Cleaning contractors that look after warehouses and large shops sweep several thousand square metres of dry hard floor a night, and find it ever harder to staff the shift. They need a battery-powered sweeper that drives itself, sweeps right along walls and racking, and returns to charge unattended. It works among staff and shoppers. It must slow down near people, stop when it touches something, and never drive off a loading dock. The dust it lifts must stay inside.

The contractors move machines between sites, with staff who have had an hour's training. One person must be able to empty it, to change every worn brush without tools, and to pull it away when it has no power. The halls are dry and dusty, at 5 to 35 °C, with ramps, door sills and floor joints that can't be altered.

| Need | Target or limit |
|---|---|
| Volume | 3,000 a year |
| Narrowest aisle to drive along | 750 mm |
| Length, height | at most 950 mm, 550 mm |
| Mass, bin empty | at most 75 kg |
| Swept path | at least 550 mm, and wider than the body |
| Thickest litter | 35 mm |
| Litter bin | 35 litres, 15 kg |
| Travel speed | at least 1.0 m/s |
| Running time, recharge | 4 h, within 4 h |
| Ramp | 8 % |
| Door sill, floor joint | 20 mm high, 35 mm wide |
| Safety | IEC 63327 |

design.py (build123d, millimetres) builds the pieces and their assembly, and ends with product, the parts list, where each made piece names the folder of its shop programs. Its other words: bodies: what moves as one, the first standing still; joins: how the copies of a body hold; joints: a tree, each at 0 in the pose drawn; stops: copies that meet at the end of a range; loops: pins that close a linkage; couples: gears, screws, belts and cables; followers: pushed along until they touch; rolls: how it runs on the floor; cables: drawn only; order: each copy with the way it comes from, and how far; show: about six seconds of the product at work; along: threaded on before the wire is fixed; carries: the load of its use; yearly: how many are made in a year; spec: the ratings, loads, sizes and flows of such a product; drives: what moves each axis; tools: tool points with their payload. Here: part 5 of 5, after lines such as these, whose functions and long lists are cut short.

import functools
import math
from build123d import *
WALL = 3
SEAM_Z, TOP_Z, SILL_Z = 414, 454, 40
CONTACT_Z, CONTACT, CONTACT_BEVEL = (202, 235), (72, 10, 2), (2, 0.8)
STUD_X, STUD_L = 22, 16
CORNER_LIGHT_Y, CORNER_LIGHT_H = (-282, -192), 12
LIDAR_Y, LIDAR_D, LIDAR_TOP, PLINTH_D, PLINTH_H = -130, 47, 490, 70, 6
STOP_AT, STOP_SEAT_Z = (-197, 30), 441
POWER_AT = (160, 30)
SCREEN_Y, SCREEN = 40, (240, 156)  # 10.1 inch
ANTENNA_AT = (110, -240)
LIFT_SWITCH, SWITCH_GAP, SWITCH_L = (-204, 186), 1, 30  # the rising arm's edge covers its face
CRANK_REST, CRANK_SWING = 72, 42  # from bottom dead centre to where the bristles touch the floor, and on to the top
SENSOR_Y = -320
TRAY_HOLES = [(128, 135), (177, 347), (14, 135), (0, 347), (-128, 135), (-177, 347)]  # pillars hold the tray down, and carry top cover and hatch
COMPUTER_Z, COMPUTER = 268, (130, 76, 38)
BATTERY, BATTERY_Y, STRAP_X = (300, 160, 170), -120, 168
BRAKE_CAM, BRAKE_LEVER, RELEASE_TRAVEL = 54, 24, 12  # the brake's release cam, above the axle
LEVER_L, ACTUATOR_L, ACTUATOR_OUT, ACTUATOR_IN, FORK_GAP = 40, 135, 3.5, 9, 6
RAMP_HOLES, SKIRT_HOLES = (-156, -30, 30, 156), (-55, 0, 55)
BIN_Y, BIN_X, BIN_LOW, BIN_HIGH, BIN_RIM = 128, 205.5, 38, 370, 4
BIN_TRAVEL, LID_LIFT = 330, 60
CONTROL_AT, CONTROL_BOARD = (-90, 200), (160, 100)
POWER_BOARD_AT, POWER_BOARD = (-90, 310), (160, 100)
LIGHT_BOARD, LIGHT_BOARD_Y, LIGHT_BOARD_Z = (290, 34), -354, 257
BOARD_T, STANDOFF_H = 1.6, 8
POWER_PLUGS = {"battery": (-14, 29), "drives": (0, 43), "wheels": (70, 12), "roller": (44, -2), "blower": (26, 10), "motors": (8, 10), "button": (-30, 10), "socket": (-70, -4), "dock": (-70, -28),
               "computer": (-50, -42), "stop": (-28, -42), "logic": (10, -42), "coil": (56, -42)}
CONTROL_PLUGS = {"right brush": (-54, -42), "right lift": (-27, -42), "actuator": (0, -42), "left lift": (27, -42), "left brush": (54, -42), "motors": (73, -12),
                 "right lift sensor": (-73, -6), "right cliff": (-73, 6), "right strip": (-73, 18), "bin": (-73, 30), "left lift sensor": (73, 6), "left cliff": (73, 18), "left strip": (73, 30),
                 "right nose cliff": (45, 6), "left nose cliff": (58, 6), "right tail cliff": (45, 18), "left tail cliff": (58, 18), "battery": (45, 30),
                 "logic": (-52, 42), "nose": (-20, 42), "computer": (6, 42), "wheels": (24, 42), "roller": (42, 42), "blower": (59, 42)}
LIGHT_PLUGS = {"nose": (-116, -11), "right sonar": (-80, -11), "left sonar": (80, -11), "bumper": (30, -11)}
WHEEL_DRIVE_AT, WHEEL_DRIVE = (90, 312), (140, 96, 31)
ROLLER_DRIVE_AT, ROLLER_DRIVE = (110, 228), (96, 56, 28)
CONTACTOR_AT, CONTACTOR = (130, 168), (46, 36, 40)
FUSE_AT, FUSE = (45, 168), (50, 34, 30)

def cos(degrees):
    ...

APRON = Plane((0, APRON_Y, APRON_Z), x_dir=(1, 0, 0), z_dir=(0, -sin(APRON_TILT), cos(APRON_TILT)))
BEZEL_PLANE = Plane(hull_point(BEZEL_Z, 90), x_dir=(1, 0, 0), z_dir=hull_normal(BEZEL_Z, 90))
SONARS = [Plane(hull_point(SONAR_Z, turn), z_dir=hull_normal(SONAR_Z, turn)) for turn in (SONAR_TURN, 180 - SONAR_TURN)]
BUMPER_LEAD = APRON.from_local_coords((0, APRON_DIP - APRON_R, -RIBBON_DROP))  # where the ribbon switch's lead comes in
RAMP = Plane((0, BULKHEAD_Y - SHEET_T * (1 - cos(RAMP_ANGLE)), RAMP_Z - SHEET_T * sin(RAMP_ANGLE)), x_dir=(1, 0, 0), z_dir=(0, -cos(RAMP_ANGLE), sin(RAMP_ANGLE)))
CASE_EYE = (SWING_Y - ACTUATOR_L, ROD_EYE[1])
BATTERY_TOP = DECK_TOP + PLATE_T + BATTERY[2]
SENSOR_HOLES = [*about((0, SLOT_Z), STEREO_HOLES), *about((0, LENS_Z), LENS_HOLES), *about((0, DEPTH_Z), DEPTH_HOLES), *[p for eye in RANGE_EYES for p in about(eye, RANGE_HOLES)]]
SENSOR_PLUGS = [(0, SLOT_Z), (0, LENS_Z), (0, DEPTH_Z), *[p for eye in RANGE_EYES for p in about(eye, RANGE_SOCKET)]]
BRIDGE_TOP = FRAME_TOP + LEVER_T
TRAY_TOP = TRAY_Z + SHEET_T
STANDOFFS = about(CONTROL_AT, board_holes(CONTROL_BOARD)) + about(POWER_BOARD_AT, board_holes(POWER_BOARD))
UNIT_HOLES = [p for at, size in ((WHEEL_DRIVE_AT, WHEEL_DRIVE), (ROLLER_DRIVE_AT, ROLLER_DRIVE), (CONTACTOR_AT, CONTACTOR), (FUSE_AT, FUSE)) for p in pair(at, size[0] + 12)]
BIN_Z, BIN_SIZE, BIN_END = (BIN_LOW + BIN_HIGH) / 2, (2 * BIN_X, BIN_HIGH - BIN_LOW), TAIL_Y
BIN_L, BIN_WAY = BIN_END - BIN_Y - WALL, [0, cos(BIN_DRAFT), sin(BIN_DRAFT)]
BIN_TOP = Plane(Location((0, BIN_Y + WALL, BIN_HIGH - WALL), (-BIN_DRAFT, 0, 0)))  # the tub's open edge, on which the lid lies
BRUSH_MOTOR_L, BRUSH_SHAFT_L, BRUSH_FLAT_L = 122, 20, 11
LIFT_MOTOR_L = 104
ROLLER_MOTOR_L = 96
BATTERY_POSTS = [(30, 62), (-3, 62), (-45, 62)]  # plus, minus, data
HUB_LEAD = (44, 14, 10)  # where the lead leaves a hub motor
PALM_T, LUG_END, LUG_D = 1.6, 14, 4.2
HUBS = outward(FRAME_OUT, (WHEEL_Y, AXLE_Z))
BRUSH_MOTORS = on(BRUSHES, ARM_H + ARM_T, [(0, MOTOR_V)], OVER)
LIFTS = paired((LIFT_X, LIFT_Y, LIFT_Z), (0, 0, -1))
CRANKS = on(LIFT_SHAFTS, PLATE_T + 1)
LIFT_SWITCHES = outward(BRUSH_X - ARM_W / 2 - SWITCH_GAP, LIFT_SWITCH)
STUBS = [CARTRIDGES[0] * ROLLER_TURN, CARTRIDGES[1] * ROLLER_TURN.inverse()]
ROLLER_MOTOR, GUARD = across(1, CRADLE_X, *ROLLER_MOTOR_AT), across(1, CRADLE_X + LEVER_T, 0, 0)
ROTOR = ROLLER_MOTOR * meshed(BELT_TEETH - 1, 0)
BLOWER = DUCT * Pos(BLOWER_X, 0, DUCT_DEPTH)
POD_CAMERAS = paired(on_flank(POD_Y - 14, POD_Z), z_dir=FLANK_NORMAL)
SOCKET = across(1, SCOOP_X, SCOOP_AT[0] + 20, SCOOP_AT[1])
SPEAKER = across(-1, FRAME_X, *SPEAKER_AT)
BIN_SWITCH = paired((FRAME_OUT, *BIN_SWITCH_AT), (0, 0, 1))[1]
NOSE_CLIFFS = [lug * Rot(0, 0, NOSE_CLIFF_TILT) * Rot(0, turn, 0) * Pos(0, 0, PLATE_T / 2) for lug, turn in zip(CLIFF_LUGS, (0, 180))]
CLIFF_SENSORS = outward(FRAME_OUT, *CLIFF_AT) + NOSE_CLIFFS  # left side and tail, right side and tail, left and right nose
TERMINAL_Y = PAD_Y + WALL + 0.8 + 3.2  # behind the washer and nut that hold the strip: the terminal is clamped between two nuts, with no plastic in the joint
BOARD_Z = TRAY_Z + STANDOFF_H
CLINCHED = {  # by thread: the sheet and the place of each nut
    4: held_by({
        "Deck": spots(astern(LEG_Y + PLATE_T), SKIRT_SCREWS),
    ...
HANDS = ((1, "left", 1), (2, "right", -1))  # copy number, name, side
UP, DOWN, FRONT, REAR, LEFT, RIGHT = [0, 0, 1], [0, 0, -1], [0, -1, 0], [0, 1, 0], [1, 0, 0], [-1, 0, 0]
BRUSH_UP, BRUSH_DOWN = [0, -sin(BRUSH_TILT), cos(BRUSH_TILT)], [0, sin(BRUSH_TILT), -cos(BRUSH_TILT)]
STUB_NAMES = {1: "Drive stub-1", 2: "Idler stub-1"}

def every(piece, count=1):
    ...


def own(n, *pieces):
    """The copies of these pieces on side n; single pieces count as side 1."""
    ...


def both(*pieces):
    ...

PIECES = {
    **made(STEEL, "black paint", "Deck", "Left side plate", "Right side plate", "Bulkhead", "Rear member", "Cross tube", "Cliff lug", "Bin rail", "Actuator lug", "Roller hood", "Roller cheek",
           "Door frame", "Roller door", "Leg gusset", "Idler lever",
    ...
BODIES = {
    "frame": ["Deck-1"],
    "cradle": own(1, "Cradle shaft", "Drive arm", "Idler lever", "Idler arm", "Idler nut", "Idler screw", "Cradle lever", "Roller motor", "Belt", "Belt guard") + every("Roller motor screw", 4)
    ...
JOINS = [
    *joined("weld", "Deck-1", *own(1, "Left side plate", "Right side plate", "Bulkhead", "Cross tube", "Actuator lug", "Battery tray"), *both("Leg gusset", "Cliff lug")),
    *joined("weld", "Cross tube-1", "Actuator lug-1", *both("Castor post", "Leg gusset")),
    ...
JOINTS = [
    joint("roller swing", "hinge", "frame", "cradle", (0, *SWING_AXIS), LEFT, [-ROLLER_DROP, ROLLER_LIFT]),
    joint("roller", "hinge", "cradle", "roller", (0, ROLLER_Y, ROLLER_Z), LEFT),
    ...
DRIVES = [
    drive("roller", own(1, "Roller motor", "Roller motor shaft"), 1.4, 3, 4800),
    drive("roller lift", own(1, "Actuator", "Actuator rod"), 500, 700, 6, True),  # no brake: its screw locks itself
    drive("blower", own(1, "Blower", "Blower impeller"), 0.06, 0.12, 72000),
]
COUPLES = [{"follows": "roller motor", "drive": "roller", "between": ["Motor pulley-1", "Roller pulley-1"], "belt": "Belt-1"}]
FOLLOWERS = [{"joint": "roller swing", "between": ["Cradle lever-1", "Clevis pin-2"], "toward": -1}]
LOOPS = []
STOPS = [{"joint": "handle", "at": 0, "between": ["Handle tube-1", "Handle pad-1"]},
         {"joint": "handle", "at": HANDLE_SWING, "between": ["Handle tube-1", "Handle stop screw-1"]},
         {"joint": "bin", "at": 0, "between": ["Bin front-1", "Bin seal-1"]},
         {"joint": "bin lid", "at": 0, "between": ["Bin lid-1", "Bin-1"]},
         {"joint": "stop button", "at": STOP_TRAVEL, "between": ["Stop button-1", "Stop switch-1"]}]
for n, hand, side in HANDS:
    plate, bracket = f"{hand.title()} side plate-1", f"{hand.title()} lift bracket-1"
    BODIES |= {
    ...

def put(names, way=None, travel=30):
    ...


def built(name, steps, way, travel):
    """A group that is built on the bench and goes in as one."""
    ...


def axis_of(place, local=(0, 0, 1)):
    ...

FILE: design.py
def clinching(sheet):
    """A sheet and its nuts, which are pressed in face by face."""
    faces = {}
    for size, nuts in CLINCHED.items():
        for k, (holder, place) in enumerate(nuts):
            if holder == f"{sheet}-1":
                faces.setdefault(tuple(round(c, 4) for c in axis_of(place)), []).append(f"M{size} clinch nut-{k + 1}")
    return [put(f"{sheet}-1"), *[put(names, way, 12) for way, names in faces.items()]]


def clinched(sheet, way, travel):
    return built(sheet.lower(), clinching(sheet), way, travel)


def chassis_steps():
    """All that is welded, and then, on the coated frame, the wheels and small fittings."""
    steps = [*clinching("Deck"), put("Cross tube-1", DOWN, 130), put(both("Castor post", "Leg gusset", "Cliff lug"), DOWN, 110), put("Actuator lug-1", DOWN, 80), put("Battery tray-1", UP),
             *clinched("Bulkhead", REAR, 60), put("Ramp beam-1", -RAMP.z_dir), put("Roller hood-1", FRONT, 100), *clinched("Roller cheek", LEFT, 60), *clinched("Door frame", RIGHT, 60),
             *clinched("Left side plate", LEFT, 60), *clinched("Right side plate", RIGHT, 60), put(both("Bin rail"), DOWN), *clinched("Rear member", REAR, 60)]
    for n, hand, side in HANDS:
        out, inside = [side, 0, 0], [-side, 0, 0]
        steps += [put(own(n, "Outer arm bush", "Cradle bush"), inside, 12), put(own(n, "Cable clip"), out),
                  put(own(n, "Grommet"), UP), put(own(n, "Axle block"), out), put(own(n, "Block screw"), inside),
                  put(own(n, "Release link"), out), put(own(n, "Link sleeve"), out), put(own(n, "Link washer"), out), put(own(n, "Link screw"), out),
                  put(own(n, "Hub stator", "Hub rotor", "Hub bearing", "Tyre", "Brake lever"), out, 40), put(own(n, "Axle cap"), DOWN, 90), put(own(n, "Axle screw"), DOWN, 100),
                  put(own(n, "Cliff sensor"), out), {"put": own(n, "Cliff sensor screw")[:2], "path": [[-60 * side, 0, 0], [0, 0, 200]]}, put(own(n, "Cliff sensor screw")[2:], inside),
                  put(f"Cliff sensor-{4 + n}", axis_of(NOSE_CLIFFS[n - 1]), 15), put(every("Cliff sensor screw", 8 + 2 * n)[-2:], axis_of(NOSE_CLIFFS[n - 1], DOWN), 15)]
    return [*steps, put(every("Hatch grommet", 3), RIGHT), put(own(1, "Speaker", "Bin sensor"), RIGHT), put("Bin sensor screw-1", RIGHT),
            {"put": every("Speaker screw", 4), "path": [[-60, 0, 0], [0, 0, 200]]}]


def skirt_steps(n, out):
    return [put(own(n, "Side skirt"), DOWN, 50), put(own(n, "Skirt strip"), DOWN, 50), put(own(n, "Skirt screw"), out)]


def roller_steps():
    steps = [
        put(own(1, "Actuator", "Actuator rod"), DOWN, 120), put("Clevis pin-1", LEFT), put("Clevis clip-1", FRONT, 12),
        {"put": ["Actuator hanger-1"], "path": [[0, 55, 0], [60, 0, 0], [0, -40, 0], [0, 0, -220]]}, put(both("Hanger screw"), DOWN),
        *skirt_steps(1, LEFT),  # in service, the raised cradle leaves these screws free
        *built("cradle", [put("Cradle shaft-1"), put("Cradle lever-1", LEFT, 230), put("Drive arm-1", LEFT), put("Idler lever-1", RIGHT),
                          put("Idler nut-1", LEFT, 12), put(both("Idler dowel"), RIGHT, 12)], DOWN, 220),
        {"put": own(1, "Roller motor", "Roller motor shaft"), "path": [[-40, 0, 0], [0, -70, 0], [0, 0, -220]]}, put(every("Roller motor screw", 4), LEFT),
        put("Cradle pivot-1", LEFT), put("Cradle pivot-2", RIGHT), {"put": ["Clevis pin-2"], "path": [[30, 0, 0], [0, -25, 0], [0, 0, -220]]}, put("Clevis clip-2", FRONT, 12),
        *built("roller", [put("Roller brush-1"), put("Roller insert-1", LEFT, 50), put("Roller insert-2", RIGHT, 50)], [0, -0.8, -1], 220),  # in service it goes through the doorway
        {"group": "roller door", "steps": clinching("Roller door")}, {"put": ["@roller door"], "path": [[-17, 0, 0], [0, -20, 0], [-100, 0, 0]]},
        put(both("Door screw"), RIGHT, 40), put("Idler arm-1", RIGHT, 40), put("Idler screw-1", RIGHT, 40),
    ]
    for n, hand, side in HANDS:
        out = [side, 0, 0]
        bearings = [put(list(rings), out, 70) for rings in zip(own(n, "Roller bearing inner ring"), own(n, "Roller bearing outer ring"))]
        steps += [*built(f"{hand} cartridge", [put(STUB_NAMES[n]), put(own(n, "Drive pin"), axis_of(STUBS[n - 1], LEFT), 40), put(own(n, "Bearing cartridge"), out, 70), *bearings,
                                               put(own(n, "Cartridge circlip", "Stub circlip"), out, 50)], out, 80), put(own(n, "Cartridge screw"), out)]
    belted = [put(own(1, "Motor pulley", "Roller pulley"), LEFT, 40), {"put": ["Belt-1"], "in_place": "wound"}]  # the belt is endless, and slides on together with the small pulley
    return [*steps, *skirt_steps(2, RIGHT), *belted, put("Pulley set screw-1", axis_of(ROTOR, LEFT), 12), put("Stub set screw-1", axis_of(STUBS[0], LEFT), 15), put("Belt guard-1", LEFT, 60), put(both("Guard screw"), LEFT, 60)]


def brush_steps(n, hand, side):
    out, inside = [side, 0, 0], [-side, 0, 0]
    lift = [put(f"{hand.title()} lift bracket-1"), put(own(n, "Inner arm bush"), out), put(own(n, "Lift motor", "Lift motor shaft"), inside), put(own(n, "Lift motor screw"), out),
            put(own(n, "Lift crank"), out), put(own(n, "Crank set screw"), axis_of(CRANKS[n - 1], RIGHT)), put(own(n, "Crank pin", "Lift sensor"), out),
            put(own(n, "Inner sensor nut"), inside), put(own(n, "Outer sensor nut"), out)]
    bearings = [put(list(rings), BRUSH_DOWN, 60) for rings in zip(own(n, "Brush bearing inner ring"), own(n, "Brush bearing outer ring"))]
    module = [put(own(n, "Brush arm")), put(own(n, "Arm shaft"), out, 110), put(own(n, "Brush spindle"), BRUSH_DOWN), put(own(n, "Spindle screw"), BRUSH_UP),
              put(own(n, "Brush housing"), BRUSH_DOWN, 50), put(own(n, "Housing screw"), BRUSH_UP), put(own(n, "Brush motor", "Brush motor shaft"), BRUSH_UP, 60),
              put(own(n, "Brush motor screw"), BRUSH_DOWN, 70), *[put(own(n, piece), BRUSH_DOWN, 60) for piece in ("Brush pinion", "Pinion washer", "Pinion screw", "Brush gear")], *bearings[::-1],
              put(own(n, "Spindle circlip"), BRUSH_DOWN), {"group": f"{hand} lift", "steps": lift}, {"put": [f"@{hand} lift"], "path": [[0, 0, -3], [-40 * side, 0, 0]]},
              put(own(n, "Inner arm pivot"), inside)]
    return [*built(f"{hand} brush module", module, [0, 0.13, -1], 220), put(own(n, "Bracket screw"), DOWN), put(own(n, "Outer arm pivot"), out),
            *built(f"{hand} disc", [put(own(n, "Brush disc")), put(own(n, "Disc insert"), BRUSH_DOWN, 12)], BRUSH_DOWN, 60), put(own(n, "Disc screw"), BRUSH_DOWN, 60),
            put(own(n, "Castor head", "Castor fork", "Castor wheel"), DOWN, 80),  # tightened from above, with a long 6 mm key through deck and post
            *[put(segment, BRUSH_DOWN, 12) for segment in own(n, "Bristle ring segment")], put(own(n, "Bristle screw"), BRUSH_DOWN, 15)]


def air_steps():
    ramp = list(RAMP.z_dir)
    return [put("Ramp plate-1", ramp), put(both("Ramp flap"), ramp), put("Ramp strip-1", ramp), put(every("Ramp screw", len(RAMP_HOLES)), ramp),
            {"group": "duct", "steps": [put("Air duct-1"), put("Duct gasket-1", REAR)]}, {"put": ["@duct"], "path": [[0, -5, 0], [0, 0, 220]]},
            put(every("Duct screw", 4), FRONT), put(own(1, "Blower", "Blower impeller"), UP, 220), put(every("Blower screw", 3), REAR, 70),
            put("Filter-1", REAR, 340), put(both("Filter screw"), REAR), put("Bin seal-1", REAR, 300)]


def electric_steps():
    sensors = [put("Sensor frame-1"), put(own(1, "Nose grommet", "Stereo camera", "Colour camera", "Depth camera") + both("Range sensor"), FRONT), put(every("Sensor screw", len(SENSOR_HOLES)), REAR),
               put("Computer-1", REAR), put(every("Computer screw", 4), FRONT)]
    behind = list(-BEZEL_PLANE.z_dir)
    face = [put("Front shell-1"), put("Camera bezel-1", behind), put("Depth window-1", behind), put("Light bar-1", REAR), put(both("Range window"), FRONT),
            *[step for n in (1, 2) for step in (put(f"Sonar-{n}", -SONARS[n - 1].z_dir), *built(f"contact {n}", [put(f"Charging contact-{n}"), put(own(n, "Contact stud"), REAR)], FRONT, 30))],
            put(every("Contact washer", 4), REAR), put(every("Contact nut", 4), REAR), *[put(both(piece), REAR) for piece in ("Ring terminal", "Terminal washer", "Terminal nut")],
            put("Light board-1", REAR), put(every("Light board screw", 4), REAR),
            put("Ribbon switch-1", -APRON.y_dir, 140), put("Bumper-1", -APRON.y_dir, 140)]
    tray = [*clinching("Electronics tray"), put(every("Standoff", len(STANDOFFS)), DOWN), put(own(1, "Control board", "Power board", "Wheel drive", "Roller drive", "Contactor", "Main fuse"), UP),
            put(every("Board screw", len(STANDOFFS)) + every("Unit screw", len(UNIT_HOLES)), UP)]
    return [*built("sensor head", sensors, UP, 200), put(both("Frame screw"), UP), *built("face", face, FRONT, 260), put(every("Shell screw", 4), REAR), put(both("Chin screw"), FRONT),
            put("Battery-1", UP, 220), *built("strap", [put("Battery strap-1"), put("Battery pad-1", DOWN)], UP, 220), put(both("Strap screw"), UP),
            *built("electronics", tray, UP, 60), put(every("Hatch pillar", len(TRAY_HOLES)), UP),
            *built("lidar bridge", [put("Bridge-1"), put(both("Hinge block"), UP), put("Lidar-1", UP), put(every("Lidar screw", 4), DOWN)], UP, 60), put(every("Bridge screw", 4), UP)]


def cover_steps():
    steps = []
    for n, hand, side in HANDS:
        out, normal, within = [side, 0, 0], axis_of(POD_CAMERAS[n - 1]), axis_of(POD_CAMERAS[n - 1], DOWN)
        pod = built(f"{hand} pod", [put(f"{hand.title()} pod-1"), put(own(n, "Pod window"), within, 40)], normal, 50)
        panel = [put(f"{hand.title()} side panel-1"), put(own(n, "Pod camera"), normal), put(own(n, "Pod camera screw"), within), *pod, put(own(n, "Pod screw"), within),
                 put(own(n, "Pod foot screw"), normal), put(own(n, "Pod foot nut"), within)]
        steps += [*built(f"{hand} flank", panel, out, 100), put(own(n, "Panel screw"), out, 100)]
    top = [put("Top cover-1"), put(own(1, "Left corner light", "Right corner light", "Antenna"), DOWN), put("Left light strip-1", RIGHT), put("Right light strip-1", LEFT), put("Slot window-1", FRONT),
           put(own(1, "Touch screen", "Power button"), UP, 40), put(own(1, "Stop switch", "Stop button"), UP, 60), put(own(1, "Stop nut", "Power button nut"), DOWN, 50), put(both("Handle pad"), UP)]
    handle = [put("Handle tube-1"), put(both("Handle barrel"), FRONT), put(["Inner handle bush-2", "Outer handle bush-1"], LEFT), put(["Inner handle bush-1", "Outer handle bush-2"], RIGHT)]
    tub = [put("Bin-1"), put(both("Bin runner"), DOWN), *built("grip plate", [put("Grip plate-1"), put(every("Grip plate nut", 4), FRONT, 12)], FRONT, 310),
           put(every("Grip plate washer", 4), REAR, 50), put(every("Grip plate screw", 4), REAR, 50), put("Bin grip-1", REAR, 50), put(both("Grip screw"), FRONT), put("Bin front-1", FRONT, 120), put("Bin lid-1", BIN_TOP.z_dir)]
    return [*steps, *built("socket cover", [put("Left wheel cover-1"), put("Charger socket-1", LEFT, 40), put("Socket nut-1", RIGHT)], LEFT, 100), put("Right wheel cover-1", RIGHT, 100),
            put(own(1, "Wheel cover screw"), LEFT, 100), put(own(2, "Wheel cover screw"), RIGHT, 100), put("Rear cover-1", REAR), put(both("Rear cover screw"), REAR),
            put("Roller hatch-1", RIGHT, 100), *built("bin", tub, BIN_WAY, BIN_TRAVEL),
            put("Bin latch-1", REAR), put("Latch washer-1", REAR), put("Latch pivot-1", REAR), put("Latch nut-1", FRONT, 15),
            *built("top", top, UP, 100), put(every("Top cover screw", 4), UP, 60), put("Hatch gasket-1", UP), put("Service hatch-1", UP), put(every("Hatch screw", len(TRAY_HOLES)), UP), *built("handle", handle, UP, 80),
            *[put(own(n, piece), [side, 0, 0], 60) for n, _, side in HANDS for piece in ("Handle stop sleeve", "Handle stop screw", "Handle pivot", "Handle cap")]]

# ---- Wiring
# The leads are tied into looms and end in plugs; each is drawn by itself, without them
def power(plug, dx=0, dy=0):
    return Vector(*POWER_BOARD_AT, BOARD_Z + BOARD_T) + Vector(*POWER_PLUGS[plug]) + Vector(dx, dy)


def control(plug):
    return Vector(*CONTROL_AT, BOARD_Z + BOARD_T) + Vector(*CONTROL_PLUGS[plug])


def lights(plug):
    return Vector(LIGHT_PLUGS[plug][0], LIGHT_BOARD_Y + BOARD_T, LIGHT_BOARD_Z + LIGHT_PLUGS[plug][1])


def computer(port):
    """The ports lie in a row on its top."""
    return Vector(10 * port, SENSOR_Y + 20, COMPUTER_Z + COMPUTER[1] / 2)


def atop(at, size, x, y=0):
    return Vector(at[0] + x, at[1] + y, TRAY_TOP + size[2])


def before(at, size, x, z=10):
    return Vector(at[0] + x, at[1] - size[1] / 2, TRAY_TOP + z)


def behind(at, size, x, z=12):
    return before(at, size, x, z) + Vector(0, size[1])


def beside(at, size, y, z=10):
    return Vector(at[0] - size[0] / 2, at[1] + y, TRAY_TOP + z)


def port(place, *local):
    return (place * Pos(*local)).position


def lead(d, start, way, end, colour="black", body="frame"):
    """A cable with round bends. Each word of way runs along one axis, to its number or else to the end's. The end may lie on a moving body."""
    points, end, r = [Vector(start)], Vector(end), 3.6 * d
    for word in way.split():
        axis = "xyz".index(word[0])
        points.append(Vector(*[(float(word[1:]) if word[1:] else goal) if k == axis else now for k, (now, goal) in enumerate(zip(points[-1], end))]))
    runs = [(b - a).normalized() for a, b in zip(points, points[1:])]
    path = [(points[0], runs[0])]
    for corner, u, v in zip(points[1:], runs, runs[1:]):
        path += [(corner - u * r, u), (corner + (v - u) * r * (1 - cos(45)), (u + v).normalized()), (corner + v * r, v)]
    path.append((end, runs[-1]))
    return {"d": d, "finish": f"{colour} rubber", "through": [[body if k >= len(path) - 4 else "frame", list(p), list(u)] for k, (p, u) in enumerate(path)]}


PLUS, MINUS, DATA = (Vector(x, BATTERY_Y + y + 7, BATTERY_TOP + 7) for x, y in BATTERY_POSTS)
SENSOR_BACKS = [(x, SENSOR_Y, z) for x, z in SENSOR_PLUGS]
LUGS = [(-STUD_X - LUG_END, TERMINAL_Y + LUG_D / 2, z) for z in CONTACT_Z]

# Rails
#   battery  25.6 V, 40 A main breaker, which is also the isolator: contactor and power board. Every lead that only it guards is 6 mm2, 6 across
#   drives   25.6 V behind the contactor: pole 1, 30 A, wheel drive; pole 2 through the power board's fuses: roller drive 15 A, blower 7.5 A, bridges 10 A
#            both are filled through 10 ohms before it closes, and both are measured: a pole that has welded bars the next start
#   logic    25.6 V, 5 A fuse, through the power button: both converters, contactor coil, precharge, lights
#   12 V     3 A from a 5 A converter on the power board: computer, which feeds screen, lidar, cameras and range sensors (5 V, 2.5 A) and the speaker
#   5 V      1 A, converter on the control board: small sensors and the 3.3 V regulator
#   3.3 V    0.2 A: microcontroller, guard circuit, brush and lift encoders, the actuator's potentiometer
#   charge   29.2 V: 15 A from the nose contacts (20 A fuse), or 8 A from the hand charger's socket (10 A fuse). An ideal diode in each keeps the pack off the bare contacts
# Loads
#   hub motors, with encoders, brakes and release switches: wheel drive, one cable each; it won't drive with a brake freed by hand
#   roller motor, with Hall sensors: roller drive     blower: its own driver, speed from the control board
#   brush motors and lift motors, with encoders: one bridge each on the control board; each lift counts down from its sensor at the top
#   actuator, with potentiometer: a bridge on the control board; it holds the roller at the depth where a shunt in that drive's supply reads 4 A (1 N m), and so follows floor and wear
#   battery: reports charge, current and temperature to the control board by CAN
#   lift, cliff and bin sensors: control board; the six cliff sensors' spots enclose all four wheels
#   sonars and ribbon switch: control board, by way of the light board; at a press or a broken lead, a comparator opens the contactor and disables the wheel drive
#            a new start passes over a press, but no broken lead, for about 4 s, in which the robot backs off
#   contactor's coil and wheel drive's enable: a watchdog each, which drops 20 ms after the microcontroller's last beat
#   lidar and cameras slow the robot to 0.2 m/s near people, obstacles (but not for a door's frame at a sill) and drops, and in reverse, and its turns near people to 0.065 rad/s: bumper and cliff sensors are the last guard
#   stop button: one contact opens the contactor's coil and so cuts every drive and sets the brakes; the other reports to the control board
#   without power, the two sunk tabs at the tail free the brakes for towing
CABLES = [
    lead(6, PLUS, "y", before(FUSE_AT, FUSE, -15), "red"),  # battery plus to the main fuse
    lead(6, before(FUSE_AT, FUSE, 15), "y125 x y", before(CONTACTOR_AT, CONTACTOR, -15), "red"),  # main fuse to the contactor
    lead(6, before(CONTACTOR_AT, CONTACTOR, 15), "y125 z444 y z", atop(WHEEL_DRIVE_AT, WHEEL_DRIVE, 55, -36), "red"),  # contactor to the wheel drive
    lead(6, MINUS, "y x", beside(WHEEL_DRIVE_AT, WHEEL_DRIVE, -36)),  # battery minus to the wheel drive
    lead(7, behind(WHEEL_DRIVE_AT, WHEEL_DRIVE, 40), "y422 x y z", port(HUBS[0], *HUB_LEAD)),  # left hub motor
    lead(7, behind(WHEEL_DRIVE_AT, WHEEL_DRIVE, -40), "y422 x y z", port(HUBS[1], -HUB_LEAD[0], *HUB_LEAD[1:])),  # right hub motor
    lead(6, atop(FUSE_AT, FUSE, 15), "z441 y215 x y z", power("battery", dy=3.6), "red"),  # main fuse to the power board
    lead(6, power("battery", dy=-3.6), "z441 x z", atop(WHEEL_DRIVE_AT, WHEEL_DRIVE, -55, 23.4)),  # minus to the power board
    lead(6, power("drives", dx=-3.6), "z y253 x y", behind(CONTACTOR_AT, CONTACTOR, -17, 36), "red"),  # to the contactor's second pole
    lead(6, power("drives", dx=3.6), "z y260 x y", behind(CONTACTOR_AT, CONTACTOR, -9, 36), "red"),  # back from the contactor's second pole
    lead(6, power("wheels", dy=-3.6), "z441 y x z", atop(WHEEL_DRIVE_AT, WHEEL_DRIVE, 47, -38), "red"),  # precharge and sense to the wheel drive's plus
    lead(3, DATA, "y130 z422 y z", control("battery"), "grey"),  # battery's CAN
    lead(5, power("roller"), "z444 y x z", atop(ROLLER_DRIVE_AT, ROLLER_DRIVE, -38, 16), "red"),  # roller drive's supply
    lead(4.5, power("motors"), "z444 y x z", control("motors"), "red"),  # bridges' supply
    lead(5.5, atop(ROLLER_DRIVE_AT, ROLLER_DRIVE, -20, -16), "z436 y-60 x45 y-220 z y x", port(ROLLER_MOTOR, 0, 0, -ROLLER_MOTOR_L), body="cradle"),  # roller motor
    lead(5, power("logic"), "z420 y204 x y z", control("logic"), "grey"),  # logic supply and signals between the boards
    lead(3, power("coil"), "z x y", behind(CONTACTOR_AT, CONTACTOR, 0, 36)),  # contactor's coil
    lead(3, control("wheels"), "z432 y x z", atop(WHEEL_DRIVE_AT, WHEEL_DRIVE, -62, -10), "grey"),  # wheel drive's CAN and enable
    lead(3, control("roller"), "z444 y205 x y z", atop(ROLLER_DRIVE_AT, ROLLER_DRIVE, -38, 0), "grey"),  # roller drive's speed
    lead(4, power("blower"), "z444 x-5 z392 y-35 z x y", port(BLOWER, 8, 0, 78), "red"),  # blower's supply
    lead(3, control("blower"), "z408 y115 z364 x y-35 z y", port(BLOWER, -8, 0, 78), "grey"),  # blower's speed
    lead(4, power("stop"), "z444 y z392 x z", (*STOP_AT, STOP_SEAT_Z - 34), "yellow"),  # stop button
    lead(4, power("button"), "z444 x-90 y180 x120 y z412 x z", (*POWER_AT, TOP_Z - 26)),  # power button
    lead(5, power("socket"), "z444 x-70 y195 x125 z408 x225 y125 z y x", port(SOCKET, 0, 0, -12)),  # hand charger's socket
    lead(3.5, power("dock", dy=-3.6), "z416 y250 z444 y-90 z332 y-325 x-50 z y x", LUGS[0]),  # lower nose contact
    lead(3.5, power("dock", dy=3.6), "z422 y255 x-220 y-78 x-155 z328 y-325 z x-50 y x", LUGS[1], "red"),  # upper nose contact
    lead(4, power("computer"), "z434 x-172 y-270 x z324 y z", computer(-6)),  # computer's supply
    lead(3, control("computer"), "z416 y-85 z440 x y-230 z324 y z", computer(-5), "grey"),  # computer's CAN
    lead(4, control("nose"), "z429 x-178 y-240 z308 x z y", lights("nose"), "grey"),  # light board
    lead(3, control("actuator"), "z416 y-95 x-45 z444 y z x", (-16, CASE_EYE[0] + 15, CASE_EYE[1] + 25)),  # actuator
    lead(2.5, control("bin"), "z412 x y z", port(BIN_SWITCH, 15.5, 0, 2.5), "grey"),  # bin sensor
    lead(2, lights("bumper"), "y-340 z x y", BUMPER_LEAD),  # ribbon switch
    lead(3, computer(-2), "z392 x25 z x y", SENSOR_BACKS[0]),  # stereo camera
    lead(3, computer(2), "z324 x45 z x y", SENSOR_BACKS[1]),  # colour camera
    lead(3, computer(0), "z y", SENSOR_BACKS[2]),  # depth camera
    lead(3, computer(-1), "z320 y-205 z y", (-10, LIDAR_Y - 28, BRIDGE_TOP + 10)),  # lidar
    lead(4, computer(1), "z324 y-205 x z420 y z", (50, SCREEN_Y - 50, TOP_Z - 13)),  # touch screen
    lead(2, computer(5), "z440 x y z", (*ANTENNA_AT, TOP_Z - WALL - 3)),  # antenna
    lead(3, computer(6), "z320 y-205 z x155 y x", port(SPEAKER, 0, 0, 32)),  # speaker
    lead(4.5, control("left brush"), "z444 x120 y-30 x y z", port(BRUSH_MOTORS[0], 0, 0, -BRUSH_MOTOR_L), body="left arm"),  # left brush motor
    lead(3, control("left lift"), "z424 x-90 y z446 x z", port(LIFTS[0], -LIFT_MOTOR_L, 11, -16.5)),  # left lift motor
    lead(2.5, control("left lift sensor"), "z420 x88 y-224.5 x48.5 z x70 y x", port(LIFT_SWITCHES[0], 0, 0, -SWITCH_L), "grey"),  # left lift sensor
    lead(2.5, control("left cliff"), "z412 x5 z392 y-40 x155 z276 y x z", port(CLIFF_SENSORS[0], 0, 8, 8), "grey"),  # left cliff sensor
    lead(2.5, control("left tail cliff"), "z432 x196 z408 x y340 z134 y z", port(CLIFF_SENSORS[1], 0, 8, 16), "grey"),  # left tail cliff sensor
    lead(2.5, control("left nose cliff"), "z428 x84 y-224.5 x41.5 z y x", port(NOSE_CLIFFS[0], 0, 8, 30), "grey"),  # left nose cliff sensor
    lead(2, control("left strip"), "z444 x150 y140 x180 y z x", (255, CORNER_LIGHT_Y[1] - 6, SEAM_Z + 6)),  # left light strip
    lead(2, lights("left sonar"), "y-325 x220 y z x", port(SONARS[0].location, 0, 0, -12)),  # left sonar
    lead(3, computer(3), "z320 y-275 z y-305 x y", SENSOR_BACKS[3]),  # left range sensor
    lead(3, computer(4), "z320 y-205 x155 y-45 z x225 y x", POD_CAMERAS[0].position),  # left pod camera
    lead(4.5, control("right brush"), "z444 y-35 x-110 y x z", port(BRUSH_MOTORS[1], 0, 0, -BRUSH_MOTOR_L), body="right arm"),  # right brush motor
    lead(3, control("right lift"), "z420 x y z", port(LIFTS[1], -LIFT_MOTOR_L, 11, -16.5)),  # right lift motor
    lead(2.5, control("right lift sensor"), "z424 x-97 y-224.5 x-48.5 z x-70 y x", port(LIFT_SWITCHES[1], 0, 0, -SWITCH_L), "grey"),  # right lift sensor
    lead(2.5, control("right cliff"), "z408 x y z", port(CLIFF_SENSORS[2], 0, 8, 8), "grey"),  # right cliff sensor
    lead(2.5, control("right tail cliff"), "z424 x-196 z406 x y340 z134 y z", port(CLIFF_SENSORS[3], 0, 8, 16), "grey"),  # right tail cliff sensor
    lead(2.5, control("right nose cliff"), "z428 x-92 y-224.5 x-41.5 z y x", port(NOSE_CLIFFS[1], 0, 8, 30), "grey"),  # right nose cliff sensor
    lead(2, control("right strip"), "z435 y z x", (-255, CORNER_LIGHT_Y[1] - 6, SEAM_Z + 6)),  # right light strip
    lead(2, lights("right sonar"), "y-325 z328 x-165 y z x", port(SONARS[1].location, 0, 0, -12)),  # right sonar
    lead(3, computer(-3), "z328 x-70 z x y", SENSOR_BACKS[4]),  # right range sensor
    lead(3, computer(-4), "z324 y-205 x-155 y-30 x-225 y z x", POD_CAMERAS[1].position),  # right pod camera
]


def sweeping(distance, turns, seconds):
    """The robot drives on while brushes, roller and blower run."""
    return {"move": {"roll": distance, "left brush": -360 * turns, "right brush": 360 * turns, "roller": 720 * turns, "blower": 1440 * turns}, "seconds": seconds, "steady": True}


def lifted(share):
    return {"left brush lift": share * CRANK_SWING, "right brush lift": share * CRANK_SWING, "roller lift": share * ACTUATOR_IN}


def towing(share):
    return {"handle": share * 120, "left brake release": share * RELEASE_TRAVEL, "right brake release": share * RELEASE_TRAVEL}


product = {
    "name": "Autonomous sweeper",
    "yearly": 3000,
    "pieces": PIECES,
    "bodies": BODIES,
    "joins": JOINS,
    "joints": JOINTS,
    "stops": STOPS,
    "loops": LOOPS,
    "couples": COUPLES,
    "followers": FOLLOWERS,
    "drives": DRIVES,
    "rolls": {"along": FRONT, "wheels": [[f"{hand} {wheel}", f"{piece}-{n}"] for n, hand, _ in HANDS for wheel, piece in (("wheel", "Tyre"), ("castor wheel", "Castor wheel"))]},
    "tools": [{"on": "Bin-1", "at": [0, (BIN_Y + BIN_END) / 2, BIN_Z], "payload_kg": 15}],  # the litter, taken at the bin's middle
    "carries": [{"on": ["Bin-1"], "newtons": 150}],
    "cables": CABLES,
    "order": [*chassis_steps(), *air_steps(), *roller_steps(), *[step for hand in HANDS for step in brush_steps(*hand)], *electric_steps(), *cover_steps()],
    "show": [{"light": True, "seconds": 0.2}, sweeping(600, 3, 3), {"move": lifted(1), "seconds": 0.8}, {"move": {"bin latch": 90, **towing(1)}, "seconds": 0.6},
             {"move": {"bin": BIN_TRAVEL}, "seconds": 0.6}, {"move": {"bin lid": LID_LIFT}, "seconds": 0.3}, {"move": {"bin lid": 0}, "seconds": 0.3}, {"move": {"bin": 0}, "seconds": 0.5},
             {"move": {"bin latch": 0, **towing(0), **lifted(0)}, "seconds": 0.6}],
    "spec": {"size": [870, 680, 490], "grams": 67000, "volts": 25.6, "run_hours": 4},  # 600 wide over the covers, 680 over the bristles
}
